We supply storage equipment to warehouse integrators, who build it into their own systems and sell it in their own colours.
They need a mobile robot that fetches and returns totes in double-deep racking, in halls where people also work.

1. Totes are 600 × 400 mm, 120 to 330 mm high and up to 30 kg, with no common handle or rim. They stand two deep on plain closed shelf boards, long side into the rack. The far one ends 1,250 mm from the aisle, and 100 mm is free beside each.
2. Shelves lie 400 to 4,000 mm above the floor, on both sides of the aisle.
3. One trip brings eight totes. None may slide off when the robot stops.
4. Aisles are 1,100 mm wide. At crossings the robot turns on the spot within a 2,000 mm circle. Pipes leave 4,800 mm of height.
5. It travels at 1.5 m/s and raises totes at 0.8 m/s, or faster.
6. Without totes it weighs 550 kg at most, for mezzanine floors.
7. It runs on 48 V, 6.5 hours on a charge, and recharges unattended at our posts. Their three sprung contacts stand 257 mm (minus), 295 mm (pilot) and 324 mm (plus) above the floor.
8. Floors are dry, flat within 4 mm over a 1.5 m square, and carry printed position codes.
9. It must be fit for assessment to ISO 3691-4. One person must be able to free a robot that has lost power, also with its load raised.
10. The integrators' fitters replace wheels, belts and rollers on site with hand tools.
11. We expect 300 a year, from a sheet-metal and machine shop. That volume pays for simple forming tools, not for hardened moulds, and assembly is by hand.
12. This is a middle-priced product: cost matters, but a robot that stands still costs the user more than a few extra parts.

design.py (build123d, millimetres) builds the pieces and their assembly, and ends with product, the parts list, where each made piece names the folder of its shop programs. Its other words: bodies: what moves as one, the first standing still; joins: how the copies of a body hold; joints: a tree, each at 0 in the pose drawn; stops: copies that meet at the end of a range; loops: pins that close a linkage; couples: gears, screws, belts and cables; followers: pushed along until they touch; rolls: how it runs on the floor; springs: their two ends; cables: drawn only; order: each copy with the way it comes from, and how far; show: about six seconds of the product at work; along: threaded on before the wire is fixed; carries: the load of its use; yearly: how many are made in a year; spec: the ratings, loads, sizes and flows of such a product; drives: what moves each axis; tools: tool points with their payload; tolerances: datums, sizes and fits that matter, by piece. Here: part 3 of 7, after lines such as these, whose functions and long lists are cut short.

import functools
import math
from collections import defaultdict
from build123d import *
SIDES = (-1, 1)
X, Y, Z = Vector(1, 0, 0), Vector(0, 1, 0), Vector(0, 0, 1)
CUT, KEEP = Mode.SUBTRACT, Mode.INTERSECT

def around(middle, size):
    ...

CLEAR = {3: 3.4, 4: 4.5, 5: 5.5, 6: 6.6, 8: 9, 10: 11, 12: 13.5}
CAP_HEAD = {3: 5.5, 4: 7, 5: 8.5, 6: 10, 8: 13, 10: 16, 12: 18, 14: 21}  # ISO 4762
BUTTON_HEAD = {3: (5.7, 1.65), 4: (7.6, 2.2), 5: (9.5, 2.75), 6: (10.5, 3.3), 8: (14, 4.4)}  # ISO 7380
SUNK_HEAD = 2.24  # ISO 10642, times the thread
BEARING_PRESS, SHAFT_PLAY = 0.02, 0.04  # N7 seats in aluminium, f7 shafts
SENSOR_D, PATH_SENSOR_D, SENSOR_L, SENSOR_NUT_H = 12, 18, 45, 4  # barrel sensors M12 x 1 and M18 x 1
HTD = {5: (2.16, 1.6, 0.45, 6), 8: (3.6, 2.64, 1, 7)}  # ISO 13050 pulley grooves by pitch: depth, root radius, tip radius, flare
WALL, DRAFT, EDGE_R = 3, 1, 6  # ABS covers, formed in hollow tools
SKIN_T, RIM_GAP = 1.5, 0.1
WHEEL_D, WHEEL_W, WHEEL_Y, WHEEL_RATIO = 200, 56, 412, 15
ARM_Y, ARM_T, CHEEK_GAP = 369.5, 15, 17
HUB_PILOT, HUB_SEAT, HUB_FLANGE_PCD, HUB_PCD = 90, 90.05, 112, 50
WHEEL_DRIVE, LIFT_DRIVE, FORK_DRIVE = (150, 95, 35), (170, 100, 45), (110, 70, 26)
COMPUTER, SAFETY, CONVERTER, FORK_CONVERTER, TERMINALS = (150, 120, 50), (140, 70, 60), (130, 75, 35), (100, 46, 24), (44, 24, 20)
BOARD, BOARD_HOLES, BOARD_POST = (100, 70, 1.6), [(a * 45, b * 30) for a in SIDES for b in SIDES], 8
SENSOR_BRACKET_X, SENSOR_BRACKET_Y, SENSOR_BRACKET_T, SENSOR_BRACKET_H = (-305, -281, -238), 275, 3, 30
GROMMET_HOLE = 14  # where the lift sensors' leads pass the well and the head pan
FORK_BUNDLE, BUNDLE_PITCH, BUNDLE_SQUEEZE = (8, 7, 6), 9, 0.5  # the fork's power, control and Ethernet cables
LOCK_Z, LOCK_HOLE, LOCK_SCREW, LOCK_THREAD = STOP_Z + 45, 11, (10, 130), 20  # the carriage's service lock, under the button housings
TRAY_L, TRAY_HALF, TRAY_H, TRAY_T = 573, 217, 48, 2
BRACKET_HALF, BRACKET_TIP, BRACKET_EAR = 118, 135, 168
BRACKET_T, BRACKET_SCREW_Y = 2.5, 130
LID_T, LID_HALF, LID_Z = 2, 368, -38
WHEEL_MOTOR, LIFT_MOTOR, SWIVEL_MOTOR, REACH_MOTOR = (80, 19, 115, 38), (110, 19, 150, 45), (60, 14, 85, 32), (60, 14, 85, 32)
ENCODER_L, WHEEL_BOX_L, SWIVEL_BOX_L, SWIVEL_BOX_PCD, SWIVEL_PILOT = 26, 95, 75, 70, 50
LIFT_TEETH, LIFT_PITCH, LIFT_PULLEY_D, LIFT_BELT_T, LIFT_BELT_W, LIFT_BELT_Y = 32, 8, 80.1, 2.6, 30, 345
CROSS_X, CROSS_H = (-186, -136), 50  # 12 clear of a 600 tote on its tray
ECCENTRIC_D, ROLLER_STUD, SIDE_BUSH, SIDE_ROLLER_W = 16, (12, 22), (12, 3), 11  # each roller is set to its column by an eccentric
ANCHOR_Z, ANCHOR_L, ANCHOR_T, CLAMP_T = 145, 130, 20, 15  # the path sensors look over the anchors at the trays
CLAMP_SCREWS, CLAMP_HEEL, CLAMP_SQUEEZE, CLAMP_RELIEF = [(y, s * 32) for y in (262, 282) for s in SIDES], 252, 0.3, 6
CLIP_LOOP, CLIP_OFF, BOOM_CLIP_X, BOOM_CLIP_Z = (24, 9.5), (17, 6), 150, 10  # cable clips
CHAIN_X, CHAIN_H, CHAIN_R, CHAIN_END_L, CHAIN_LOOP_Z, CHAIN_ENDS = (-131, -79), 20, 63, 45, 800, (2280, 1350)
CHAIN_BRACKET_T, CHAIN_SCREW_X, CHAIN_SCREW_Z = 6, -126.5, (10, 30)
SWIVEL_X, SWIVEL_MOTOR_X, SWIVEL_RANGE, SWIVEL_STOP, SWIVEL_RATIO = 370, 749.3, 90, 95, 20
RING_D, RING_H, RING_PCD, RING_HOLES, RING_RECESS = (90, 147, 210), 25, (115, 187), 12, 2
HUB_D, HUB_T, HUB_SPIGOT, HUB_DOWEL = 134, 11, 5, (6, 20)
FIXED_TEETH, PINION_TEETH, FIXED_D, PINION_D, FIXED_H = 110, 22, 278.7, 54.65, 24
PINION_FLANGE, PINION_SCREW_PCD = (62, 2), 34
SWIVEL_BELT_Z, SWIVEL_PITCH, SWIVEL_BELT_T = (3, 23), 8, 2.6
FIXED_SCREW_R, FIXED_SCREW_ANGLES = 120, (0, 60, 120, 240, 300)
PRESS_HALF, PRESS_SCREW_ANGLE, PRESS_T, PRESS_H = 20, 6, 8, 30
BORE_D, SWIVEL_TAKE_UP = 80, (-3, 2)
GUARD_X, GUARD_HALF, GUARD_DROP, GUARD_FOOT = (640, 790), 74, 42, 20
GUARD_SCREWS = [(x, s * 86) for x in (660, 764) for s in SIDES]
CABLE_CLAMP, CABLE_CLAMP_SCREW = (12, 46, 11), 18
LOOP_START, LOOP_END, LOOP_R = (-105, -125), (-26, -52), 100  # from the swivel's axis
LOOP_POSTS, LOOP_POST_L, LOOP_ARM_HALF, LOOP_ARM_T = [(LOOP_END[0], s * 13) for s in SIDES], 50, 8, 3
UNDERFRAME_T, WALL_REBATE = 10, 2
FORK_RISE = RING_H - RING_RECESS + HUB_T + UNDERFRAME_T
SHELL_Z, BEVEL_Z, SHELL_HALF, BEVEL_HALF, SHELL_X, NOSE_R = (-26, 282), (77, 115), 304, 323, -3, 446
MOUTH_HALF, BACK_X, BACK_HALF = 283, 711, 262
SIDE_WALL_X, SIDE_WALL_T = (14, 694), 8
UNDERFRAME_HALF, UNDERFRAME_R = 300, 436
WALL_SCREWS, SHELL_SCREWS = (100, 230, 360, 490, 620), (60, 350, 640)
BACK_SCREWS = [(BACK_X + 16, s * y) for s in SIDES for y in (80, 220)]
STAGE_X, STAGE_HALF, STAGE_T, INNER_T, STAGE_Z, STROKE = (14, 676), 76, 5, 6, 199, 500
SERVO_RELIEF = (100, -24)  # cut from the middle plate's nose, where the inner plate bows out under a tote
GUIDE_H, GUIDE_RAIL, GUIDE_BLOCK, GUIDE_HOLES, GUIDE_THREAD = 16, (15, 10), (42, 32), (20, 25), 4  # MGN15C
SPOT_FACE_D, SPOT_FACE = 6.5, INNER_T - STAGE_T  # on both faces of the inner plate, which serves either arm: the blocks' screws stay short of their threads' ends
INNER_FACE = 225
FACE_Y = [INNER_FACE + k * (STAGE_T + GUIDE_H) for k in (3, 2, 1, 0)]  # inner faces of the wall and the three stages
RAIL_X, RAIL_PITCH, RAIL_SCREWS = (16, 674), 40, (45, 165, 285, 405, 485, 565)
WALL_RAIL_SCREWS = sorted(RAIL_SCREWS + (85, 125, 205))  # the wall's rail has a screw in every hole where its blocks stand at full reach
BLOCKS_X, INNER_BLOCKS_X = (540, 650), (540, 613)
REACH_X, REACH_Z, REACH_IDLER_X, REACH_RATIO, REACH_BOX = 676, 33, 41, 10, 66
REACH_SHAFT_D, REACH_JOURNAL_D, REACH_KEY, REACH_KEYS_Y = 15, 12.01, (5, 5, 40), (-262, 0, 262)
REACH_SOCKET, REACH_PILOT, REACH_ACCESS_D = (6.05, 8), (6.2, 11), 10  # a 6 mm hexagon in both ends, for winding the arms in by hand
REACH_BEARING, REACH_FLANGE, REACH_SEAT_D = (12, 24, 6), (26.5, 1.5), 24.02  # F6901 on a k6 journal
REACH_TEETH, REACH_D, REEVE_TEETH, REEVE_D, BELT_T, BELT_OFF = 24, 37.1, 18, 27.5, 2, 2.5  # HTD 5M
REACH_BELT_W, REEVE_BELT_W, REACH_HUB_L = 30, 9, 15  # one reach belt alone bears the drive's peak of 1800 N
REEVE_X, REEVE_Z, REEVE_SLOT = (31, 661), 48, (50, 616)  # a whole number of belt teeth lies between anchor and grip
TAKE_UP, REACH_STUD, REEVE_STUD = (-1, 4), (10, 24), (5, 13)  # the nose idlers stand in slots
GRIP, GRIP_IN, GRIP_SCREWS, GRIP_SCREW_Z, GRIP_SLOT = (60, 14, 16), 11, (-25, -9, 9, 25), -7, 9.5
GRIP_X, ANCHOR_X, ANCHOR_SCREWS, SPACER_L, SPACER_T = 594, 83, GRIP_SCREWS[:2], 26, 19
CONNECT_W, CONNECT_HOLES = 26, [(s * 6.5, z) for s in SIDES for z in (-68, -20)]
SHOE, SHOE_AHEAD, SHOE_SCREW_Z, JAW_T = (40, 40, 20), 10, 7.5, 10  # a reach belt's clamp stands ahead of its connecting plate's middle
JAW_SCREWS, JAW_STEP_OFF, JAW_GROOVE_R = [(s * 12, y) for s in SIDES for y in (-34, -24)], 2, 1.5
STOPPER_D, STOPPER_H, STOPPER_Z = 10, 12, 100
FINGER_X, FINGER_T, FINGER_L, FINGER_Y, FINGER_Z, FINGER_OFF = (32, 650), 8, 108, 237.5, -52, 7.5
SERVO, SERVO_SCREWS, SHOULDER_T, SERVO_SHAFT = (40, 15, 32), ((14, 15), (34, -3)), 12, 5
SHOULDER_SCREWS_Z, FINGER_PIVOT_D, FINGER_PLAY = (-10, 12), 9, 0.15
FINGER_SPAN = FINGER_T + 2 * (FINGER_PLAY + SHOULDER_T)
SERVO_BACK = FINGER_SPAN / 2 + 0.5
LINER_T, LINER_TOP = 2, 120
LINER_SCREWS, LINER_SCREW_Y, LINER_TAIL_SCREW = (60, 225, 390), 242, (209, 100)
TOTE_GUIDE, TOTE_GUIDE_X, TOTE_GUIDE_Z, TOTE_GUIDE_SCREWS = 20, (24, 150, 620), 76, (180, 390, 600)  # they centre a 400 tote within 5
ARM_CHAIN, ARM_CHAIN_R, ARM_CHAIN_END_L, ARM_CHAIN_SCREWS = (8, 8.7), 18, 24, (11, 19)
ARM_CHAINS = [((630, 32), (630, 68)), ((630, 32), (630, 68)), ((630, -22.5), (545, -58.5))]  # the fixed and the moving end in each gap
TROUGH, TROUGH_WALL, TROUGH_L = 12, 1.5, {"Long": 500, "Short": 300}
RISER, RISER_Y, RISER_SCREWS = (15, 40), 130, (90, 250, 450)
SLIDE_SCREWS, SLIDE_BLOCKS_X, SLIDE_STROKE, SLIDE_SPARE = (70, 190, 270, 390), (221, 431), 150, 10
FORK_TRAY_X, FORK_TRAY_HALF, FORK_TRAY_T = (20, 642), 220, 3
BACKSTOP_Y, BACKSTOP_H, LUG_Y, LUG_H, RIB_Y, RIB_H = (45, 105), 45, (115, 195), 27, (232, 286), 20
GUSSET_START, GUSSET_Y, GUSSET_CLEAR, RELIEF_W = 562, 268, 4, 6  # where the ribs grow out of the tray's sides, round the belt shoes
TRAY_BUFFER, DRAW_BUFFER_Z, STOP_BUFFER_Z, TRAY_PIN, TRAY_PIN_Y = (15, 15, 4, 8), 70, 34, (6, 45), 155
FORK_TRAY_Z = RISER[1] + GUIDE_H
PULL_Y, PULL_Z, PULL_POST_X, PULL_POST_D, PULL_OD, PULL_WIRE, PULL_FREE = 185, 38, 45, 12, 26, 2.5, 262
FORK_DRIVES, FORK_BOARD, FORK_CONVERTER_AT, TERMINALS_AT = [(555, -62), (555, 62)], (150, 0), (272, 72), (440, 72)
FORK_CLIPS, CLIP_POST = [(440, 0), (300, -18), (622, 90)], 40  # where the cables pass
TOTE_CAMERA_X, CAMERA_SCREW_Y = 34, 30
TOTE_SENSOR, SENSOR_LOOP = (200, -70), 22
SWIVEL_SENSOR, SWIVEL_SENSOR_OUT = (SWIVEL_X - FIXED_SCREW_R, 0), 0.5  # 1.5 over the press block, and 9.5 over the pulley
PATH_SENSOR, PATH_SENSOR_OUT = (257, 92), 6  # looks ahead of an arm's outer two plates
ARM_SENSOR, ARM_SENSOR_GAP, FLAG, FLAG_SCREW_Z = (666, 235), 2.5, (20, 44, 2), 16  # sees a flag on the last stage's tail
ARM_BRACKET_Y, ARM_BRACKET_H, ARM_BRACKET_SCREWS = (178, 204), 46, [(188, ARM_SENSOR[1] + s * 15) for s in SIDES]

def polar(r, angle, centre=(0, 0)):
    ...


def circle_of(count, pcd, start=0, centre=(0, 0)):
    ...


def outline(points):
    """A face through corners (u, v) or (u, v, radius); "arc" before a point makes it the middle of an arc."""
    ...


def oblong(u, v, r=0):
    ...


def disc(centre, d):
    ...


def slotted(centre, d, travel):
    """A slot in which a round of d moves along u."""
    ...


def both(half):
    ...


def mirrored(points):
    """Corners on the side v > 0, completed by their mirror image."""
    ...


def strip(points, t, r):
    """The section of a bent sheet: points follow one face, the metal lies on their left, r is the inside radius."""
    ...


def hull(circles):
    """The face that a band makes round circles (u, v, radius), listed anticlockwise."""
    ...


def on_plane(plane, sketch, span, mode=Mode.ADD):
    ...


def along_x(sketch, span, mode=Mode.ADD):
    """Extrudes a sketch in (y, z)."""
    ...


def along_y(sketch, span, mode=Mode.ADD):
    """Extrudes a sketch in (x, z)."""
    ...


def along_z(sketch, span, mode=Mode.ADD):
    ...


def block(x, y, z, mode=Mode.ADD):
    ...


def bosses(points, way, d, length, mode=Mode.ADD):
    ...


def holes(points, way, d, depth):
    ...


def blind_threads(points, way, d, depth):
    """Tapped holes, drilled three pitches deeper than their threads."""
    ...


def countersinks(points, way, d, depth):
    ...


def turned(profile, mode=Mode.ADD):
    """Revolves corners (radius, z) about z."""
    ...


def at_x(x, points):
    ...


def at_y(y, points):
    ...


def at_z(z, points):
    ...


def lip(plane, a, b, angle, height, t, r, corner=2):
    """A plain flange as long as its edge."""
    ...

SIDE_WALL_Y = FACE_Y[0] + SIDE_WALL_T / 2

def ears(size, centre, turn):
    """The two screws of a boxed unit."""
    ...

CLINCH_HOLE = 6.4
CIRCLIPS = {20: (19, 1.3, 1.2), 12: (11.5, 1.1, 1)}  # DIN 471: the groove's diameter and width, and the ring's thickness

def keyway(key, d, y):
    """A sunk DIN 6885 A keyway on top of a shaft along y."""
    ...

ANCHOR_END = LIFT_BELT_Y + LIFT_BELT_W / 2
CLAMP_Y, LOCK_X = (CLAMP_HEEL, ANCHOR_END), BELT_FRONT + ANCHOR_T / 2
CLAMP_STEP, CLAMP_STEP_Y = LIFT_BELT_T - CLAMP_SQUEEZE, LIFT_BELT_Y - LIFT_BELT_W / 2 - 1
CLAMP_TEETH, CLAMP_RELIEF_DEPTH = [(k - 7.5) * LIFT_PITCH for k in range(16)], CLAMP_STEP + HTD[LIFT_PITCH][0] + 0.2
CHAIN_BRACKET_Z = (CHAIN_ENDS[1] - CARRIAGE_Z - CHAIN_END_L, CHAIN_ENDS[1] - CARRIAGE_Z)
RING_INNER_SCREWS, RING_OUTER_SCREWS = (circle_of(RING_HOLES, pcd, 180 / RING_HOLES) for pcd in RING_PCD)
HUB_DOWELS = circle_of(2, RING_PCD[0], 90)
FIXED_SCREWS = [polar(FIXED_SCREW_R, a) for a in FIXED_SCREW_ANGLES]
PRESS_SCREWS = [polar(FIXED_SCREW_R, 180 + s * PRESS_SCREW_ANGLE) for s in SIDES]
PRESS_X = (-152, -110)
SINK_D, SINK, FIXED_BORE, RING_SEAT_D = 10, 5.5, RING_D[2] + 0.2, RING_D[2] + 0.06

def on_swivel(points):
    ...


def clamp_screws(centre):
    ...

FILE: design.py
def make_loop_arm():
    """Hangs from the fork through the ring's bore, and leads the loop's inner end round."""
    with BuildPart() as arm:
        along_z(oblong(around(LOOP_END[0], 2 * LOOP_ARM_HALF), (LOOP_END[1] - CABLE_CLAMP_SCREW - LOOP_ARM_HALF, LOOP_POSTS[1][1] + LOOP_ARM_HALF), 5), (-LOOP_ARM_T, 0))
        holes(at_z(0, LOOP_POSTS), -Z, CLEAR[5], LOOP_ARM_T)
        holes(at_z(0, clamp_screws(LOOP_END)), -Z, 4, LOOP_ARM_T)
    return arm.part


def make_chain_bracket():
    """Stands on the carriage beam."""
    rear, front, (low, top) = CROSS_X[0] + 8, CROSS_X[1] - 8, CHAIN_BRACKET_Z
    with BuildPart() as bracket:
        along_y(outline([(rear, CROSS_H), (front, CROSS_H), (CHAIN_X[1], low, 8), (CHAIN_X[1], top, 4), (rear, top, 20)]), (-CHAIN_BRACKET_T, 0))
        holes([(CHAIN_SCREW_X, 0, top - z) for z in CHAIN_SCREW_Z], -Y, 4, CHAIN_BRACKET_T)
    return bracket.part


def make_belt_anchor():
    """Takes both ends of a lift belt, and reaches in through the cheek to where the clamp's screws can be turned. For work under the fork,
    the lock screw in it is run out into the column. x = 0 lies on the belt's back.."""
    with BuildPart() as anchor:
        block((0, ANCHOR_T), CLAMP_Y, around(0, ANCHOR_L))
        holes(at_x(0, CLAMP_SCREWS), X, CLEAR[10], ANCHOR_T)
        holes([(ANCHOR_T / 2, CLAMP_HEEL, 0)], Y, LOCK_SCREW[0], LOCK_THREAD)
        holes([(ANCHOR_T / 2, ANCHOR_END, 0)], -Y, LOCK_SCREW[0] + 0.5, ANCHOR_END - CLAMP_HEEL - LOCK_THREAD)
    return anchor.part


def rack_groove(pitch):
    """One side of an HTD groove in a flat plate, from its middle: the root's centre, the flank's foot, and the corner at the land."""
    depth, root, tip, flare = HTD[pitch]
    centre = (0, root - depth)
    flank = polar(root, -flare, centre)
    return centre, flank, (flank[0] - flank[1] * math.tan(math.radians(flare)), 0, tip)


def make_belt_clamp():
    """Holds eight HTD 8M teeth of each belt end, in grooves that run out at both edges of the belt, and squeezes its back.
    The channel leaves no room for screws outside the belt: two rows hold the plate, and its free edge lifts 0.1.."""
    _, flank, corner = rack_groove(LIFT_PITCH)
    groove = [(-corner[0], *corner[1:]), (-flank[0], flank[1]), "arc", (0, -HTD[LIFT_PITCH][0]), flank, corner]
    teeth = [p if p == "arc" else (p[1] - CLAMP_STEP, z + p[0], *p[2:]) for z in CLAMP_TEETH for p in groove]
    low, high = around(0, ANCHOR_L + 2)
    with BuildPart() as clamp:
        block((-CLAMP_T, 0), CLAMP_Y, around(0, ANCHOR_L))
        along_y(outline([(0, low), (-CLAMP_STEP, low), *teeth, (-CLAMP_STEP, high), (0, high)]), (CLAMP_STEP_Y, ANCHOR_END), CUT)
        block((-CLAMP_RELIEF_DEPTH, 0), (CLAMP_STEP_Y - CLAMP_RELIEF, CLAMP_STEP_Y), (low, high), CUT)
        holes(at_x(0, CLAMP_SCREWS), -X, 10, CLAMP_T)
    return clamp.part


def pulley_section(teeth, d, pitch):
    """An HTD pulley: round grooves that flare out to rounded tips. The first groove lies on +x."""
    depth, root, tip, flare = HTD[pitch]
    centre = (d / 2 - depth + root, 0)
    flank = polar(root, 90 + flare, centre)
    half = flank[1] + (d / 2 - flank[0]) * math.tan(math.radians(flare))
    corner = (math.sqrt(d * d / 4 - half * half), half, tip)
    groove = [(corner[0], -half, tip), (flank[0], -flank[1]), "arc", (d / 2 - depth, 0), flank, corner]
    turn = lambda p, k: p if p == "arc" else (*tuple(Vector(*p[:2]).rotate(Axis.Z, 360 * k / teeth))[:2], *p[2:])
    return outline([turn(p, k) for k in range(teeth) for p in groove])


def make_fixed_pulley():
    with BuildPart() as pulley:
        along_z(pulley_section(FIXED_TEETH, FIXED_D, SWIVEL_PITCH) - disc((0, 0), FIXED_BORE), (0, FIXED_H))
        holes(at_z(0, FIXED_SCREWS + PRESS_SCREWS), Z, CLEAR[5], FIXED_H)
        holes(at_z(FIXED_H, FIXED_SCREWS), -Z, SINK_D, SINK)
    return pulley.part


def make_press_block():
    """Presses the swivel belt on the fixed pulley, and is the swivel's hard stop."""
    with BuildPart() as press:
        block(PRESS_X, both(PRESS_HALF), (FIXED_H + PRESS_T - PRESS_H, FIXED_H + PRESS_T))
        holes([(0, 0, 0)], Z, FIXED_D + 2 * SWIVEL_BELT_T, FIXED_H)
        holes(at_z(FIXED_H, PRESS_SCREWS), Z, CLEAR[5], PRESS_T)
        holes(at_z(FIXED_H + PRESS_T, PRESS_SCREWS), -Z, SINK_D, SINK)
    return press.part


HUB_SPIGOT_D = RING_D[0] - SHAFT_PLAY

def make_swivel_hub():
    """Dowelled under the fork."""
    bore, spigot, r = BORE_D / 2, HUB_SPIGOT_D / 2, HUB_D / 2
    with BuildPart() as hub:
        turned([(bore, -HUB_SPIGOT), (spigot - 1, -HUB_SPIGOT), (spigot, 1 - HUB_SPIGOT), (spigot, 0), (r, 0), (r, HUB_T), (bore, HUB_T)])
        holes(at_z(0, RING_INNER_SCREWS), Z, CLEAR[8], HUB_T)
        holes(at_z(0, HUB_DOWELS), Z, HUB_DOWEL[0], HUB_T)
    return hub.part


PINION_SCREWS = circle_of(3, PINION_SCREW_PCD, 60)


def make_pinion_flange():
    """Goes on when the pinion has come down into its belt."""
    d, t = PINION_FLANGE
    with BuildPart() as cheek:
        along_z(disc((0, 0), d), (0, t))
        holes(at_z(0, PINION_SCREWS), Z, CLEAR[4], t)
    return cheek.part


# ---------------------------------------------------------------- fork

STOP_ANGLE = 180 - SWIVEL_STOP - math.degrees(math.asin((PRESS_HALF + CAP_HEAD[8] / 2) / FIXED_SCREW_R))
STOP_SCREWS = [polar(FIXED_SCREW_R, s * STOP_ANGLE, (SWIVEL_X, 0)) for s in SIDES]
SWIVEL_BOX_SCREWS = circle_of(4, SWIVEL_BOX_PCD, 45, (SWIVEL_MOTOR_X, 0))
REACH_BOX_SCREWS = [(REACH_X + a * 24, b * 24) for a in SIDES for b in SIDES]
WALL_SPOTS = [(x, s * SIDE_WALL_Y) for x in WALL_SCREWS for s in SIDES]
RISER_SPOTS = [(x, s * RISER_Y) for x in RISER_SCREWS for s in SIDES]
LINER_SPOTS = [(x, s * LINER_SCREW_Y) for x in LINER_SCREWS for s in SIDES]
LINER_TAIL_SPOTS = [(s * LINER_TAIL_SCREW[0], LINER_TAIL_SCREW[1]) for s in SIDES]
FORK_CLIP_SPOTS = [(x, y + CLIP_OFF[0]) for x, y in FORK_CLIPS]
CAMERA_SPOTS = [(TOTE_CAMERA_X, s * CAMERA_SCREW_Y) for s in SIDES]
FORK_BOARD_SPOTS = [(FORK_BOARD[0] + u, FORK_BOARD[1] + v) for u, v in BOARD_HOLES]
BLOCK_HOLES = [(a * GUIDE_HOLES[0] / 2, b * GUIDE_HOLES[1] / 2) for a in SIDES for b in SIDES]
WALL_STOPPERS = (GRIP_X - CONNECT_W / 2 - STROKE - STOPPER_D / 2, GRIP_X + CONNECT_W / 2 + STOPPER_D / 2)
SLIDE_RAIL_X = (SLIDE_BLOCKS_X[0] - GUIDE_BLOCK[0] / 2 - SLIDE_STROKE - SLIDE_SPARE, SLIDE_BLOCKS_X[1] + GUIDE_BLOCK[0] / 2 + SLIDE_SPARE)
TAIL_FACE = FORK_TRAY_X[1] - FORK_TRAY_T  # of the tray's lugs and ribs, where the buffers meet them
RISER_X = (SLIDE_RAIL_X[0], TAIL_FACE - SLIDE_STROKE - TRAY_BUFFER[1])
TRAY_PINS = [(FORK_TRAY_X[1] + TRAY_PIN[0] / 2, s * TRAY_PIN_Y) for s in SIDES]
FLAG_SCREWS = [(ARM_SENSOR[0], ARM_SENSOR[1] + s * FLAG_SCREW_Z) for s in SIDES]
ARM_BRACKET_SPOTS = [(s * y, z) for s in SIDES for y, z in ARM_BRACKET_SCREWS]
CONNECT_Z = REACH_Z + REACH_D / 2 + BELT_T
CHAIN_HOLDERS = [[(0, 0, "Long")], [(0, 1, None), (1, 0, "Long")], [(1, 1, None), (2, 0, "Short")], [(2, 1, "Short")]]  # wall and stages: gap, end, trough
FORK_UNITS = [("Fork servo drive", FORK_DRIVE, centre, 0) for centre in FORK_DRIVES] + [("Fork converter", FORK_CONVERTER, FORK_CONVERTER_AT, 0), ("Terminal block", TERMINALS, TERMINALS_AT, 0)]


def strand(level, inner):
    """Height on its stage of a reeving belt's toothed face; level is -1 for the low belt; the anchor takes the inner strand."""
    return level * (REEVE_Z + (-1 if inner else 1) * REEVE_D / 2)


def grip_screws(level, inner):
    x, row = (ANCHOR_X, ANCHOR_SCREWS) if inner else (GRIP_X, GRIP_SCREWS)
    return [(x + u, strand(level, inner) + (-level if inner else level) * GRIP_SCREW_Z) for u in row]


def trough_middle(end, kind):
    return (end[0] - 2 - TROUGH_L[kind] / 2, end[1])


def trough_screws(kind, middle=(0, 0)):
    return [(middle[0] + s * (TROUGH_L[kind] / 2 - 50), middle[1] + 1) for s in SIDES]


def chain_screws(k):
    """On the wall (0) or a stage: the screws of its chain ends and troughs."""
    spots = []
    for gap, which, kind in CHAIN_HOLDERS[k]:
        x, z = end = ARM_CHAINS[gap][which]
        spots += [(x + u, z) for u in ARM_CHAIN_SCREWS] + (trough_screws(kind, trough_middle(end, kind)) if kind else [])
    return spots


def make_underframe():
    t, corner = UNDERFRAME_T, SWIVEL_X + math.sqrt(UNDERFRAME_R ** 2 - UNDERFRAME_HALF ** 2)
    with BuildPart() as plate:
        along_z(outline([(SIDE_WALL_X[0] - 2, -UNDERFRAME_HALF, 5), (corner, -UNDERFRAME_HALF), "arc", (SWIVEL_X + UNDERFRAME_R, 0), (corner, UNDERFRAME_HALF), (SIDE_WALL_X[0] - 2, UNDERFRAME_HALF, 5)]), (-t, 0))
        for s in SIDES:
            along_z(oblong((80, 230), sorted((s * (RISER_Y + 25), s * (INNER_FACE - 10))), 20), (-t, 0), CUT)
            block((0, BACK_X), (s * FACE_Y[0], s * SHELL_HALF), (-WALL_REBATE, 0), CUT)
        along_z(disc((SWIVEL_X, 0), BORE_D) & oblong((SWIVEL_X + LOOP_END[0] + LOOP_ARM_HALF, BACK_X), both(BORE_D)), (-t, 0), CUT)
        holes(at_z(0, on_swivel(LOOP_POSTS)), -Z, 5, t)
        along_z(slotted((SWIVEL_MOTOR_X, 0), SWIVEL_PILOT + 0.4, SWIVEL_TAKE_UP), (-t, 0), CUT)
        for spot in SWIVEL_BOX_SCREWS:
            along_z(slotted(spot, CLEAR[5], SWIVEL_TAKE_UP), (-t, 0), CUT)
        holes(at_z(0, on_swivel(RING_INNER_SCREWS) + STOP_SCREWS + [(PULL_POST_X, s * PULL_Y) for s in SIDES]), -Z, 8, t)
        holes(at_z(0, on_swivel(HUB_DOWELS) + TRAY_PINS), -Z, HUB_DOWEL[0], t)
        holes(at_z(0, WALL_SPOTS + RISER_SPOTS + LINER_SPOTS + REACH_BOX_SCREWS), -Z, CLEAR[5], t)
        holes(at_z(0, CAMERA_SPOTS), -Z, CLEAR[4], t)
        holes(at_z(0, BACK_SCREWS + GUARD_SCREWS + [p for _, *unit in FORK_UNITS for p in ears(*unit)]), -Z, 4, t)
        holes(at_z(0, FORK_BOARD_SPOTS + FORK_CLIP_SPOTS), -Z, 3, t)
        holes(at_z(0, [TOTE_SENSOR, SWIVEL_SENSOR]), -Z, SENSOR_D, t)
        holes([(TOTE_SENSOR[0] - SENSOR_LOOP, TOTE_SENSOR[1], 0)], -Z, 11, t)
    return plate.part


def make_side_wall():
    span, top, t = around(0, SIDE_WALL_T), SHELL_Z[1] - WALL, SIDE_WALL_T
    with BuildPart() as wall:
        along_y(outline([(SIDE_WALL_X[0], -WALL_REBATE), (SIDE_WALL_X[1], -WALL_REBATE), (SIDE_WALL_X[1], 2 * REACH_Z), (STAGE_X[1] + 8, 2 * REACH_Z + 20), (STAGE_X[1] + 8, top, 4), (SIDE_WALL_X[0], top, 4)]), span)
        for x in ((120, 330), (370, 570)):
            along_y(oblong(x, (STAGE_Z - STAGE_HALF + 4, STAGE_Z - 26), 12), span, CUT)
        holes([(REACH_X, span[0], REACH_Z)], Y, REACH_SEAT_D, t)
        along_y(slotted((REACH_IDLER_X, REACH_Z), CLEAR[REACH_STUD[0]], TAKE_UP), span, CUT)
        holes([(x, span[0], STOPPER_Z) for x in WALL_STOPPERS], Y, 5, t)
        small = [(x, STAGE_Z) for x in WALL_RAIL_SCREWS] + [(x, STAGE_Z + z) for x, z in grip_screws(-1, True) + chain_screws(0)]
        holes(at_y(span[0], small), Y, 3, t)
        blind_threads([(x, 0, -WALL_REBATE) for x in WALL_SCREWS], Z, 5, 13)
        blind_threads([(x, 0, top) for x in SHELL_SCREWS], -Z, 4, 9)
    return wall.part


def stage_holes(points, d):
    holes(at_y(-INNER_T, points), Y, d, 2 * INNER_T)


def stage_plate(blocks, level=0):
    """An arm plate about its rail's height; with a level it carries a rail, and a reeving belt low (-1) or high (1)."""
    span = around(0, STAGE_T if level else INNER_T)
    along_y(oblong(STAGE_X, both(STAGE_HALF), 6), span)
    stage_holes([(x + u, v) for x in blocks for u, v in BLOCK_HOLES], CLEAR[3])
    if level:
        middle = strand(level, True) + level * (GRIP_IN - GRIP[2] / 2)
        along_y(oblong(REEVE_SLOT, around(middle, GRIP[2] + 3), 3), span, CUT)
        stage_holes([(x, 0) for x in RAIL_SCREWS], 3)
        along_y(slotted((REEVE_X[0], level * REEVE_Z), CLEAR[REEVE_STUD[0]], TAKE_UP), span, CUT)
        stage_holes([(REEVE_X[1], level * REEVE_Z)], CLEAR[REEVE_STUD[0]])


def make_outer_arm_plate():
    with BuildPart() as plate:
        stage_plate(BLOCKS_X, -1)
        stage_holes([(GRIP_X + u, z) for u, z in CONNECT_HOLES], 5)
        stage_holes(grip_screws(1, True) + chain_screws(1), 3)
    return plate.part


def make_middle_arm_plate():
    with BuildPart() as plate:
        stage_plate(BLOCKS_X, 1)
        along_y(oblong((0, SERVO_RELIEF[0]), (-2 * STAGE_HALF, SERVO_RELIEF[1]), 8), both(STAGE_T), CUT)
        stage_holes(grip_screws(-1, False) + chain_screws(2), 3)
    return plate.part


def finger_set(k):
    """For the nose (0) or tail (1) finger: its x, and the way along x from the servo to it."""
    return FINGER_X[k], (-1, 1)[k]


def shoulders_x(k):
    return [FINGER_X[k] + s * (FINGER_SPAN - SHOULDER_T) / 2 for s in SIDES]


def finger_screws(k):
    """Those of the servo and of both shoulders."""
    x, way = finger_set(k)
    return [(x - way * (SERVO_BACK + back), FINGER_Z + z) for back, z in SERVO_SCREWS] + [(u, FINGER_Z + z) for u in shoulders_x(k) for z in SHOULDER_SCREWS_Z]


INNER_BLOCK_SCREWS = [(x + u, v) for x in INNER_BLOCKS_X for u, v in BLOCK_HOLES]


def make_inner_arm_plate():
    span = around(0, INNER_T)
    with BuildPart() as plate:
        stage_plate(INNER_BLOCKS_X)
        for s in SIDES:
            holes(at_y(s * INNER_T / 2, INNER_BLOCK_SCREWS), -s * Y, SPOT_FACE_D, SPOT_FACE)
        along_y(oblong((60, 480), both(7), 5), span, CUT)
        stage_holes(grip_screws(1, False) + chain_screws(3) + [(x, z - STAGE_Z) for x, z in FLAG_SCREWS], 3)
        for k, x in enumerate(FINGER_X):
            along_y(oblong(around(x, FINGER_T + 2), (FINGER_Z - FINGER_OFF - FINGER_T - 2, FINGER_Z + FINGER_L + 3), 2), span, CUT)
            stage_holes(finger_screws(k), CLEAR[3])
    return plate.part


def make_arm_flag():
    """Steel for the arm sensor, which only the last stage covers, and only when all three are home."""
    w, h, t = FLAG
    with BuildPart() as flag:
        along_z(oblong(around(0, w), around(0, h), 3), (0, t))
        holes([(0, s * FLAG_SCREW_Z, 0) for s in SIDES], Z, CLEAR[3], t)
    return flag.part


def make_arm_sensor_bracket():
    """On the back wall."""
    t, (heel, face) = SENSOR_BRACKET_T, ARM_BRACKET_Y
    with BuildPart() as bracket:
        along_z(strip([(BACK_X, heel), (BACK_X, face), (ARM_SENSOR[0] - 10, face)], t, t), around(0, ARM_BRACKET_H))
        holes([(BACK_X, y, z - ARM_SENSOR[1]) for y, z in ARM_BRACKET_SCREWS], -X, CLEAR[5], t)
        holes([(ARM_SENSOR[0], face, 0)], -Y, SENSOR_D + 0.5, t)
    return bracket.part


GRIP_TEETH = [(k - 5.5) * 5 for k in range(12)]
GRIP_SINK, GRIP_SINK_D, TOOTH_D, TOOTH_IN = 3, 6.2, 3.2, 0.6


def belt_slot():
    """The slot that takes twelve teeth of an endless HTD 5M belt; its toothed face is z = 0."""
    block(around(0, GRIP[0]), (GRIP[1] - GRIP_SLOT, GRIP[1]), (0, BELT_T), CUT)
    holes([(x, GRIP[1], -TOOTH_IN) for x in GRIP_TEETH], -Y, TOOTH_D, GRIP_SLOT)


def make_belt_grip():
    with BuildPart() as grip:
        block(around(0, GRIP[0]), (0, GRIP[1]), (-GRIP_IN, GRIP[2] - GRIP_IN))
        belt_slot()
        holes([(x, 0, GRIP_SCREW_Z) for x in GRIP_SCREWS], Y, CLEAR[3], GRIP[1])
        holes([(x, GRIP[1], GRIP_SCREW_Z) for x in GRIP_SCREWS], -Y, GRIP_SINK_D, GRIP_SINK)
    return grip.part


def make_anchor_spacer():
    with BuildPart() as spacer:
        block(around(0, SPACER_L), (-SPACER_T, 0), (-GRIP_IN, GRIP[2] - GRIP_IN))
        holes([(x - sum(ANCHOR_SCREWS) / 2, 0, GRIP_SCREW_Z) for x in ANCHOR_SCREWS], -Y, CLEAR[3], SPACER_T)
    return spacer.part


CONNECT_SCREWS = [(u, STAGE_Z + z - CONNECT_Z) for u, z in CONNECT_HOLES]
CONNECT_SPAN, CONNECT_FOOT, CONNECT_SINK = (0, 133), 25, (9.5, 7)
SHOE_X, SHOE_SCREWS = GRIP_X - SHOE_AHEAD, [(s * SHOE_AHEAD, SHOE_SCREW_Z) for s in SIDES]
CONNECT_FOOT_SCREWS = [(k * 2 * SHOE_AHEAD, SHOE_SCREW_Z) for k in (-1, 0, 1)]  # two of the three on each side of the fork
JAW_TEETH, JAW_BELT_EDGE = [(k - 3.5) * 5 for k in range(8)], GUIDE_H - BELT_OFF - REACH_BELT_W
JAW_STEP_Y, JAW_GROOVE_Y = JAW_BELT_EDGE - JAW_STEP_OFF, JAW_BELT_EDGE - TOOTH_D / 2


def make_connecting_plate():
    """Ties the outer arm plate to the reach belt's shoe, and draws the fork tray home by a buffer in the edge that lies aft.
    z = 0 lies on the belt's back.."""
    half = [(GRIP[0] / 2, CONNECT_SPAN[0], 2), (GRIP[0] / 2, CONNECT_FOOT, 2), (CONNECT_W / 2, CONNECT_FOOT, 6), (CONNECT_W / 2, CONNECT_SPAN[1], 3)]
    with BuildPart() as plate:
        along_y(outline(half + [(-p[0], *p[1:]) for p in reversed(half)]), (0, GRIP[1]))
        holes(at_y(0, CONNECT_SCREWS + CONNECT_FOOT_SCREWS), Y, CLEAR[5], GRIP[1])
        holes(at_y(GRIP[1], CONNECT_SCREWS + CONNECT_FOOT_SCREWS), -Y, *CONNECT_SINK)
        for s in SIDES:
            blind_threads([(s * GRIP[0] / 2, GRIP[1] / 2, DRAW_BUFFER_Z - CONNECT_Z)], -s * X, TRAY_BUFFER[2], TRAY_BUFFER[3] + 2)
    return plate.part


def make_belt_shoe():
    """Backs the reach belt inboard of the connecting plate, which lies on y = 0, and takes the jaw's screws."""
    length, width, height = SHOE
    with BuildPart() as shoe:
        block(around(0, length), (-width, 0), (0, height))
        blind_threads(at_y(0, SHOE_SCREWS), -Y, 5, 11)
        blind_threads(at_z(0, JAW_SCREWS), Z, 5, 12)
    return shoe.part


def make_belt_jaw():
    """Holds eight HTD 5M teeth of the reach belt over their whole width, under shoe and connecting plate."""
    length, width, _ = SHOE
    with BuildPart() as groove:
        block(around(0, TOOTH_D), (JAW_GROOVE_Y, 2 * GRIP[1]), (-BELT_T - TOOTH_IN - TOOTH_D / 2, TOOTH_D))
        fillet(groove.edges(), JAW_GROOVE_R)
    with BuildPart() as jaw:
        block(around(0, length), (-width, GRIP[1]), (-JAW_T, 0))
        block(around(0, length), (JAW_STEP_Y, GRIP[1]), (-BELT_T, 0), CUT)
        with Locations(*[(x, 0) for x in JAW_TEETH]):
            add(groove.part, mode=CUT)
        holes(at_z(0, JAW_SCREWS), -Z, CLEAR[5], JAW_T)
    return jaw.part


def make_chain_trough(kind):
    """An angle that carries a run of an arm's energy chain."""
    w, floor = TROUGH_WALL, -ARM_CHAIN[0] / 2
    with BuildPart() as trough:
        along_x(oblong((0, TROUGH), (floor - w, floor - w + TROUGH)) - oblong((w, 2 * TROUGH), (floor, TROUGH)), around(0, TROUGH_L[kind]))
        holes(at_y(0, trough_screws(kind)), Y, CLEAR[3], w)
    return trough.part


FINGER_HUB_R = 7


def make_finger():
    """About its shaft, which lies along x; y points out of the fork. Upright, its back is flush with the arm plate, and passes the idlers."""
    r, back, face = FINGER_HUB_R, -FINGER_OFF, -FINGER_OFF - FINGER_T
    with BuildPart() as finger:
        along_x(outline([(face, -r, 2), (0, -r), "arc", (r, 0), (0, r), (back, r, 3), (back, FINGER_L, 3), (face, FINGER_L, 3)]), around(0, FINGER_T))
        holes([(-FINGER_T / 2, 0, 0)], X, FINGER_PIVOT_D, FINGER_T)
        holes([(0, face, 0)], Y, 3, -face)
    return finger.part


def make_finger_pivot():
    """A tube through the finger and both shoulders, which keeps the tote's pull off the servo's shaft inside it."""
    r, bore, end = (FINGER_PIVOT_D - SHAFT_PLAY) / 2, (SERVO_SHAFT + 0.1) / 2, FINGER_SPAN / 2 - FINGER_PLAY
    with BuildPart() as pivot:
        turned([(bore, -end), (r, -end), (r, end - 0.4), (r - 0.4, end), (bore, end)])
        holes([(r, 0, 0)], -X, CLEAR[3], r)
    return pivot.part


def make_finger_shoulder():
    """A plain bearing on each side of the finger."""
    with BuildPart() as shoulder:
        block(around(0, SHOULDER_T), around(0, SERVO[1]), (SHOULDER_SCREWS_Z[0] - 6, SHOULDER_SCREWS_Z[1] + 6))
        holes([(-SHOULDER_T / 2, 0, 0)], X, FINGER_PIVOT_D, SHOULDER_T)
        holes([(0, -SERVO[1] / 2, z) for z in SHOULDER_SCREWS_Z], Y, 3, SERVO[1])
    return shoulder.part


REACH_SHOULDER = FACE_Y[0] + SIDE_WALL_T + REACH_FLANGE[1] - REACH_BEARING[2]
REACH_JOURNAL = (REACH_SHOULDER, REACH_SHOULDER + REACH_BEARING[2] + 3)


def make_reach_shaft():
    """Each bearing goes on last, from outside the wall: against a shoulder, under a circlip.."""
    r, j, (a, b) = (REACH_SHAFT_D - SHAFT_PLAY) / 2, REACH_JOURNAL_D / 2, REACH_JOURNAL
    groove, (root, width, _) = a + REACH_BEARING[2], CIRCLIPS[REACH_BEARING[0]]
    half = [(r, a - 0.3), (r - 0.3, a), (j, a), (j, groove), (root / 2, groove), (root / 2, groove + width), (j, groove + width), (j, b - 0.5), (j - 0.5, b), (0, b)]
    with BuildPart() as shaft:
        revolve(outline(mirrored(half)), Axis.Y)
        for s in SIDES:
            holes([(0, s * b, 0)], -s * Y, *REACH_PILOT)
            along_y(hexagon(REACH_SOCKET[0]), sorted(s * y for y in (b - REACH_SOCKET[1], b)), CUT)
        for y in REACH_KEYS_Y:
            keyway(REACH_KEY, REACH_SHAFT_D, y)
    return shaft.part


def make_tray_riser():
    w, h = RISER
    with BuildPart() as riser:
        block(RISER_X, around(0, w), (0, h))
        blind_threads([(x, 0, h) for x in SLIDE_SCREWS], -Z, 3, 7)
        blind_threads([(RISER_X[1], 0, STOP_BUFFER_Z)], -X, TRAY_BUFFER[2], TRAY_BUFFER[3] + 2)
        blind_threads([(x, 0, 0) for x in RISER_SCREWS], Z, 5, 12)
    return riser.part


SLIDE_SPOTS = [(x + u, s * RISER_Y + v) for s in SIDES for x in SLIDE_BLOCKS_X for u, v in BLOCK_HOLES]
RIB_X = GRIP_X + GRIP[0] / 2
SIDE_LIP_END = GUSSET_START - RELIEF_W


def make_fork_tray():
    """z = 0 is its underside. At its tail, two wide ribs reach out behind the connecting plates, two lugs hang behind the risers and take
    the springs, and two lips stop the tote short of the drive.."""
    t, half, (nose, tail) = FORK_TRAY_T, FORK_TRAY_HALF - 2 * FORK_TRAY_T, FORK_TRAY_X
    root, neck, r = tail - 2 * t, RIB_X + 5, RELIEF_W / 2
    behind, beside = SHOE_X + SHOE[0] / 2 + GUSSET_CLEAR, FACE_Y[1] + STAGE_T - SHOE[1] - GUSSET_CLEAR
    side = [(nose, half - 4), (nose + 4, half - 4), (nose + 4, half), (SIDE_LIP_END, half), (SIDE_LIP_END, half - 1), "arc", (SIDE_LIP_END + r, half - 1 - r), (GUSSET_START, half - 1),
            (GUSSET_START, beside, 8), (behind, beside, 8), (behind, GUSSET_Y, 10), (neck, GUSSET_Y, 4), (neck, RIB_Y[1], 2), (root, RIB_Y[1])]
    for (low, _), (_, high), relief in zip((RIB_Y, LUG_Y, BACKSTOP_Y), (LUG_Y, BACKSTOP_Y, (0, 0)), (t, 2 * t, 2 * t)):
        side += [(root, low), (root - relief, low, 2 * relief / 3)] + [(root - relief, high, 2 * relief / 3), (root, high)] * bool(high)
    with BuildPart() as shelf:
        along_z(outline(mirrored(side)), (0, t))
        lip(Plane.XY, (nose, half - 4), (nose, 4 - half), -20, 14, t, t)
        lip(Plane.XY, (nose + 4, -half), (SIDE_LIP_END, -half), -90, 14, t, t)
        lip(Plane.XY, (SIDE_LIP_END, half), (nose + 4, half), -90, 14, t, t)
        for s in SIDES:
            for span, angle, height, corner in ((RIB_Y, 90, RIB_H, 4), (LUG_Y, -90, LUG_H, 4), (BACKSTOP_Y, 90, BACKSTOP_H - t, 8)):
                lip(Plane.XY, *[(root, y) for y in sorted(s * y for y in span)], angle, height, t, t, corner)
        holes([(root, s * PULL_Y, PULL_Z - FORK_TRAY_Z) for s in SIDES], X, PULL_WIRE + 2, 3 * t)
        holes([(*TOTE_SENSOR, 0)], Z, 20, t)
        countersinks(at_z(t, SLIDE_SPOTS), -Z, 3, t)
    return shelf.part


PULL_ENDS = (PULL_POST_X + PULL_POST_D / 2 + 0.5, TAIL_FACE - 1)
PULL_L = PULL_ENDS[1] - PULL_ENDS[0]


def make_tray_spring():
    """Hooked through the post and the tray's lug."""
    with BuildPart() as spring:
        along_z(disc((0, 0), PULL_OD) - disc((0, 0), PULL_OD - 2 * PULL_WIRE), (0, PULL_L))
    return spring.part


def make_back_wall():
    t, face = TRAY_T, Plane.YZ.offset(BACK_X)
    gap, reach, top = 64, BACK_SCREWS[1][1], SHELL_Z[1] - WALL - 1
    foot = abs(reach) + 14
    with BuildPart() as wall:
        on_plane(face, outline([(-BACK_HALF, 10), (-foot, 10), (-foot, 2 * t), (-gap, 2 * t), (-gap, 34, 4), (gap, 34, 4), (gap, 2 * t), (foot, 2 * t), (foot, 10), (BACK_HALF, 10), (BACK_HALF, top, 5), (-BACK_HALF, top, 5)]), (0, t))
        for s in SIDES:
            lip(face, *[(y, 2 * t) for y in sorted((s * gap, s * foot))], 90, 20, t, t)
        holes(at_z(0, BACK_SCREWS), Z, CLEAR[4], t)
        holes(at_x(BACK_X, LINER_TAIL_SPOTS + ARM_BRACKET_SPOTS), X, CLINCH_HOLE, t)
    return wall.part


def liner():
    """The panel under the left arm, which shuts its reach belt away; the tray's rib runs under its tail."""
    t, face = LINER_T, Plane.XZ.offset(-INNER_FACE - LINER_T)
    nose, start, tail, low, high = STAGE_X[0] + 2 * t, STAGE_X[0] + 4 * t, BACK_X - 2 * t, 2 * t, LINER_TOP - 2 * t
    step = (GUSSET_START - SLIDE_STROKE - SLIDE_SPARE, FORK_TRAY_Z + FORK_TRAY_T + 4)
    on_plane(face, outline([(nose, low + 4), (start, low + 4), (start, low), (step[0], low), (*step, 3), (tail, step[1]), (tail, high - 4), (tail - 4, high - 4), (tail - 4, high),
                            (start, high), (start, high - 4), (nose, high - 4)]), (0, t))
    lip(face, (start, low), (step[0], low), -90, 24, t, t)
    lip(face, (tail - 4, high), (start, high), -90, 10, t, t)
    lip(face, (nose, high - 4), (nose, low + 4), -90, FACE_Y[0] - GRIP[1] - INNER_FACE - 2 * t, t, t)
    lip(face, (tail, step[1]), (tail, high - 4), 90, 24, t, t)
    holes([(x, LINER_SCREW_Y, 0) for x in LINER_SCREWS], Z, CLINCH_HOLE, t)
    holes([(BACK_X, *LINER_TAIL_SCREW)], -X, CLEAR[6], t)
    holes([(x, INNER_FACE, TOTE_GUIDE_Z) for x in TOTE_GUIDE_SCREWS], Y, CLEAR[5], t)
    holes([(STAGE_X[0], *PATH_SENSOR)], X, PATH_SENSOR_D + 0.5, t)


def make_left_liner():
    with BuildPart() as panel:
        liner()
    return panel.part


def make_right_liner():
    with BuildPart() as panel:
        liner()
        mirror(about=Plane.XZ, mode=Mode.REPLACE)
    return panel.part


def make_tote_guide():
    """A wedge on each liner, which steers the tote to the middle as it comes in."""
    nose, knee, tail = TOTE_GUIDE_X
    face = INNER_FACE - TOTE_GUIDE
    with BuildPart() as guide:
        along_z(outline([(nose, INNER_FACE), (nose, INNER_FACE - 2), (knee, face), (tail, face), (tail, INNER_FACE)]), around(0, TOTE_GUIDE))
        blind_threads([(x, INNER_FACE, 0) for x in TOTE_GUIDE_SCREWS], -Y, 5, 12)
    return guide.part


def make_pinion_guard():
    """Covers the swivel pinion and the belt's two nips."""
    t, floor = SKIN_T, Plane.XY.offset(-GUARD_DROP)
    half, rear, nose, end = GUARD_HALF - 2 * t, GUARD_X[0], GUARD_X[1] - 4 * t, GUARD_X[1] - 2 * t
    with BuildPart() as guard:
        on_plane(floor, outline(mirrored([(rear, half), (nose, half), (nose, half - 3), (end, half - 3)])), (0, t))
        for a, b in (((rear, -half), (nose, -half)), ((nose, half), (rear, half))):
            rise = GUARD_DROP - 4 * t
            wall = lip(floor, a, b, 90, rise, t, t, 0)
            lip(wall, (nose - rear, rise), (0, rise), -90, GUARD_FOOT, t, t, 4)
        lip(floor, (end, 3 - half), (end, half - 3), 90, GUARD_DROP - 2 * t - 1, t, t)
        holes(at_z(0, GUARD_SCREWS), -Z, CLEAR[4], t)
    return guard.part


# ---------------------------------------------------------------- standard parts

def hexagon(across_flats):
    return outline(circle_of(6, across_flats / math.cos(math.radians(30))))


def make_cap_screw(d, length):
    r = CAP_HEAD[d] / 2
    with BuildPart() as screw:
        turned([(0, -length), (d / 2 - 0.4, -length), (d / 2, 0.4 - length), (d / 2, 0), (r, 0), (r, 0.9 * d), (r - 0.1 * d, d), (0, d)])
        along_z(hexagon(0.8 * d), (0.45 * d, d), CUT)
    return screw.part


def make_button_screw(d, length):
    r, h = BUTTON_HEAD[d][0] / 2, BUTTON_HEAD[d][1]
    with BuildPart() as screw:
        turned([(0, -length), (d / 2 - 0.4, -length), (d / 2, 0.4 - length), (d / 2, 0), (r, 0), (r, 0.15 * h), (0.75 * r, 0.68 * h), (0.42 * r, h), (0, h)])
        along_z(hexagon(0.6 * d), (0.4 * h, h), CUT)
    return screw.part


def make_sunk_screw(d, length):
    with BuildPart() as screw:
        turned([(0, -length), (d / 2 - 0.3, -length), (d / 2, 0.3 - length), (d / 2, -(SUNK_HEAD - 1) * d / 2), (SUNK_HEAD * d / 2, 0), (0, 0)])
        along_z(hexagon(0.63 * d), (-0.44 * d, 0), CUT)
    return screw.part


def make_hexagon_screw(d, length):
    with BuildPart() as screw:
        turned([(0, -length), (d / 2 - 0.4, -length), (d / 2, 0.4 - length), (d / 2, 0), (0, 0)])
        along_z(hexagon(CAP_HEAD[d]), (0, 0.66 * d))
    return screw.part


def make_set_screw(d, length):
    with BuildPart() as screw:
        turned([(0, -length), (d / 2 - 0.4, -length), (d / 2, 0.4 - length), (d / 2, 0), (0, 0)])
        along_z(hexagon(0.5 * d), (-0.5 * d, 0), CUT)
    return screw.part


def make_bonded_nut():
    with BuildPart() as nut:
        along_z(oblong(both(6), both(15), 3), (0, 1))
        turned([(0, 0), (3, 0), (3, 4.5), (0, 4.5)])
        holes([(0, 0, 0)], Z, 3, 4.5)
    return nut.part


WASHER = {5: (5.3, 10, 1), 10: (10.5, 20, 2), 12: (13, 24, 2.5), 14: (15, 28, 2.5)}  # ISO 7089
STUD_NUT = {5: (8, 4.7, 6.2), 10: (16, 8.4, 11.4)}  # ISO 7040


def make_washer(d):
    bore, outside, t = WASHER[d]
    with BuildPart() as washer:
        along_z(disc((0, 0), outside) - disc((0, 0), bore), (0, t))
    return washer.part


def make_stud_nut(d):
    flats, steel, height = STUD_NUT[d]
    with BuildPart() as nut:
        along_z(hexagon(flats), (0, steel))
        bosses([(0, 0, 0)], Z, 0.9 * flats, height)
        holes([(0, 0, 0)], Z, d, height)
    return nut.part


def make_circlip(d):
    root, _, t = CIRCLIPS[d]
    with BuildPart() as clip:
        along_z(disc((0, 0), 1.25 * d) + oblong((0.45 * d, d / 2 + 3.5), both(d / 4), 1) - disc((0, 0), root) - oblong((0, d), both(1)), (0, t))
    return clip.part

def make_dowel(d, length):
    r, lead = d / 2, d / 10
    with BuildPart() as dowel:
        turned([(0, 0), (r - lead, 0), (r, lead), (r, length - lead), (r - lead, length), (0, length)])
    return dowel.part


def make_roller_nut():
    with BuildPart() as nut:
        along_z(hexagon(18) - disc((0, 0), ROLLER_STUD[0]), (0, 6))
    return nut.part


def make_cable_clip():
    """Its screw stands on the origin, and the cables run along x, on the side -y."""
    (w, h), (off, rise) = CLIP_LOOP, CLIP_OFF
    loop = lambda wall: oblong(around(-off, w + 2 * wall), around(rise, h + 2 * wall), 4 + wall)
    with BuildPart() as clip:
        along_x(loop(rise - h / 2) + oblong((-off, 4), (0, 2)) - loop(0), both(5))
        holes([(0, 0, 0)], Z, CLEAR[3], 2)
    return clip.part


def make_cable_clamp():
    """Hangs under z = 0; the cables run along x, the thickest on the side -y."""
    w, length, h = CABLE_CLAMP
    with BuildPart() as clamp:
        along_z(oblong(around(0, w), around(0, length), 3), (-h, 0))
        for k, d in enumerate(FORK_BUNDLE):
            holes([(-w / 2, (k - 1) * BUNDLE_PITCH, -h / 2)], X, d, w)
        holes(at_z(0, clamp_screws((0, 0))), -Z, CLEAR[4], h)
    return clamp.part


NUT = {8: (13, 6.8), 10: (16, 8.4)}  # ISO 4032


def make_lock_nut(d):
    with BuildPart() as nut:
        along_z(hexagon(NUT[d][0]) - disc((0, 0), d), (0, NUT[d][1]))
    return nut.part


def make_sensor_nut(d):
    with BuildPart() as nut:
        along_z(hexagon({12: 17, 18: 24}[d]) - disc((0, 0), d), (0, SENSOR_NUT_H))
    return nut.part


def make_grommet():
    """For a sheet from z = 0 down; its bead is pushed through the hole."""
    r = GROMMET_HOLE / 2
    with BuildPart() as grommet:
        turned([(r - 2.5, 1.5), (r + 2, 1.5), (r + 2, 0), (r, 0), (r, -LID_T), (r + 0.5, -LID_T), (r - 1, -LID_T - 1.5), (r - 2.5, -LID_T - 1.5)])
    return grommet.part


def make_antenna():
    with BuildPart() as antenna:
        along_z(oblong(both(10), both(40), 3), (-4, 0))
    return antenna.part


def make_clinch_nut():
    with BuildPart() as nut:
        turned([(2.5, -0.9), (CLINCH_HOLE / 2, -0.9), (CLINCH_HOLE / 2, 0), (4.35, 0), (4.35, 2), (2.5, 2)])
    return nut.part


def make_pin_clip(pin):
    *_, groove, t, outside = pin
    with BuildPart() as clip:
        along_z(disc((0, 0), outside) - disc((0, 0), groove) - oblong((0, outside), both(0.42 * groove)), (0, t))
    return clip.part


def make_spacer(d, length):
    """A hexagon spacer with a stud below and a tapped hole above."""
    with BuildPart() as spacer:
        along_z(hexagon({3: 5.5, 5: 8}[d]), (0, length))
        bosses([(0, 0, 0)], -Z, d, {3: 3, 5: 6}[d])
        holes([(0, 0, length)], -Z, d, 2 * d)
    return spacer.part


def make_key(key):
    width, height, length = key
    with BuildPart() as feather:
        along_z(hull([(0, -(length - width) / 2, width / 2), (0, (length - width) / 2, width / 2)]), (0, height))
    return feather.part


def make_slot_nut():
    with BuildPart() as nut:
        along_y(outline(mirrored([(2.2, 7.8), (4.8, 7.8), (8.4, 3.6)])), both(BRACKET_EAR))
        holes([(0, s * BRACKET_SCREW_Y, 0) for s in SIDES], X, 6, 10)
    return nut.part


RACE_D = {20: 28.6, 12: 15.8}


def make_inner_ring(bore, outside, width):
    with BuildPart() as ring:
        turned([(bore / 2, 0), (RACE_D[bore] / 2, 0), (RACE_D[bore] / 2, width), (bore / 2, width)])
    return ring.part


def make_outer_ring(bore, outside, width, rim=None):
    """rim is the diameter and width of a flange."""
    with BuildPart() as ring:
        turned([(RACE_D[bore] / 2 + 0.03, 0), (outside / 2, 0), (outside / 2, width), (RACE_D[bore] / 2 + 0.03, width)])
        if rim:
            along_z(disc((0, 0), rim[0]) - disc((0, 0), outside), (width - rim[1], width))
    return ring.part


def make_buffer(d, height, stud, length):
    with BuildPart() as buffer:
        turned([(0, -length), (stud / 2, -length), (stud / 2, 0), (d / 2, 0), (d / 2, height, 1), (0, height)])
    return buffer.part


def make_spring_post():
    r = PULL_POST_D / 2
    with BuildPart() as post:
        turned([(0, -UNDERFRAME_T), (4, -UNDERFRAME_T), (4, 0), (r, 0), (r, PULL_Z - 3), (r - 1, PULL_Z - 2), (r - 1, PULL_Z + 2), (r, PULL_Z + 3), (r, PULL_Z + 9), (0, PULL_Z + 9)])
        holes([(0, -r, PULL_Z)], Y, PULL_WIRE + 1.5, PULL_POST_D)
    return post.part


# ---------------------------------------------------------------- bought units unless they stand outside

def make_stator(motor):
    """The flange is z = 0, the body lies below it, and the plug is on the side +y."""
    size, shaft, length, _ = motor
    h, c = size / 2, size / 7
    with BuildPart() as stator:
        along_z(oblong(both(h), both(h), 4), (-10, 0))
        along_z(outline([p for a in range(4) for p in (tuple(Vector(h, h - c).rotate(Axis.Z, 90 * a))[:2], tuple(Vector(h - c, h).rotate(Axis.Z, 90 * a))[:2])]), (-length, -10))
        block(both(11), (h, h + 14), (8 - length, 36 - length))
        holes([(0, 0, 0)], -Z, shaft + 0.06, length)
        holes([(0, 0, -14)], -Z, 0.56 * size + 1, length - 28)
    return stator.part


def make_brake(motor):
    size, shaft, length, brake = motor
    with BuildPart() as ring:
        turned([(shaft / 2 + 0.5, -length), (0.48 * size, -length), (0.48 * size, -length - brake), (shaft / 2 + 0.5, -length - brake)])
    return ring.part


def make_encoder(motor):
    size, shaft, length, brake = motor
    top = -length - brake
    with BuildPart() as encoder:
        turned([(shaft / 2 + 0.5, top), (0.45 * size, top), (0.45 * size, top - ENCODER_L, 4), (0, top - ENCODER_L), (0, top - 12), (shaft / 2 + 0.5, top - 12)])
        bosses([(0, 0.45 * size - 3, top - ENCODER_L / 2)], Y, 12, 0.05 * size + 13)
    return encoder.part


def make_rotor(motor, nose):
    size, shaft, length, brake = motor
    with BuildPart() as rotor:
        bosses([(0, 0, nose)], -Z, shaft, nose + length + brake + 10)
        bosses([(0, 0, -14.1)], -Z, 0.56 * size, length - 28.2)
    return rotor.part


CARRIER_Z, SUN_L = (-40, -10), 20


def planetary_room(motor, length, output_d, carrier_d, pilot):
    holes([(0, 0, pilot)], -Z, output_d + 0.06, pilot - CARRIER_Z[1])
    holes([(0, 0, CARRIER_Z[1] + 0.1)], -Z, carrier_d + 2, CARRIER_Z[1] - CARRIER_Z[0] + 0.2)
    holes([(0, 0, -length)], Z, motor[1] + 2, length + CARRIER_Z[0])


def make_wheel_reducer():
    with BuildPart() as case:
        turned([(0, 14), (HUB_PILOT / 2 - 1, 14), (HUB_PILOT / 2, 13), (HUB_PILOT / 2, 0), (64, 0), (64, -10), (49, -10), (49, -75), (0, -75)])
        along_z(oblong(both(40), both(40), 4), (-WHEEL_BOX_L, -75))
        planetary_room(WHEEL_MOTOR, WHEEL_BOX_L, 70, 82, 14)
        holes(at_z(0, circle_of(6, HUB_FLANGE_PCD, 90)), -Z, 6, 10)
    return case.part


HUB_FACE, HUB_DISC = WHEEL_Y - WHEEL_W / 2 - ARM_Y + ARM_T / 2 + 4, 12


def make_wheel_hub():
    with BuildPart() as hub:
        turned([(0, CARRIER_Z[0]), (41, CARRIER_Z[0]), (41, CARRIER_Z[1]), (35, CARRIER_Z[1]), (35, HUB_FACE), (15, HUB_FACE), (15, HUB_FACE + 3), (14, HUB_FACE + 4), (0, HUB_FACE + 4)])
        holes(at_z(HUB_FACE, circle_of(6, HUB_PCD)), -Z, 8, 18)
        holes([(0, 0, CARRIER_Z[0])], Z, WHEEL_MOTOR[1] + 0.5, SUN_L + 0.5)
    return hub.part


def make_wheel_rim():
    r, a, b = WHEEL_D / 2 - 15, HUB_FACE - 4, HUB_FACE - 4 + WHEEL_W
    with BuildPart() as rim:
        turned([(15.03, HUB_FACE), (r - 8, HUB_FACE), (r - 8, a), (r, a), (r, b), (r - 6, b), (r - 8, HUB_FACE + HUB_DISC, 6), (15.03, HUB_FACE + HUB_DISC)])
        holes(at_z(HUB_FACE, circle_of(6, HUB_PCD)), Z, CLEAR[8], HUB_DISC)
    return rim.part


def make_tyre():
    r, a, b = WHEEL_D / 2, HUB_FACE - 4, HUB_FACE - 4 + WHEEL_W
    with BuildPart() as tyre:
        turned([(r - 15, a), (r, a, 5), (r, b, 5), (r - 15, b)])
    return tyre.part


PINION_Z = tuple(FORK_RISE - z for z in reversed(SWIVEL_BELT_Z))


def make_swivel_reducer():
    with BuildPart() as case:
        along_z(oblong(both(31), both(31), 6), (-SWIVEL_BOX_L, 0))
        bosses([(0, 0, 0)], Z, SWIVEL_PILOT, 8)
        planetary_room(SWIVEL_MOTOR, SWIVEL_BOX_L, 14, 40, 8)
        holes(at_z(0, circle_of(4, SWIVEL_BOX_PCD, 45)), -Z, 5, 12)
    return case.part


def make_swivel_output():
    with BuildPart() as shaft:
        bosses([(0, 0, CARRIER_Z[0])], Z, 40, CARRIER_Z[1] - CARRIER_Z[0])
        bosses([(0, 0, CARRIER_Z[1])], Z, 14, PINION_Z[1] - CARRIER_Z[1])
        block((0, 9), both(2.5), (PINION_Z[0] - 10, PINION_Z[1] - 2))
        holes([(0, 0, CARRIER_Z[0])], Z, SWIVEL_MOTOR[1] + 0.5, SUN_L + 0.5)
    return shaft.part


def angle_case(size, shaft, motor):
    """A right-angle reducer about its hollow output, which lies along y; the motor is below."""
    h = size / 2
    along_y(oblong(both(h), both(h), 4), both(h))
    holes([(0, -h, 0)], Y, 1.6 * shaft + 0.06, size)
    holes([(0, motor[1] / 2 + 1.9, 0)], Y, 0.68 * size + 2, 10.2)
    holes([(0, 0, -h)], Z, motor[1] + 2, h)
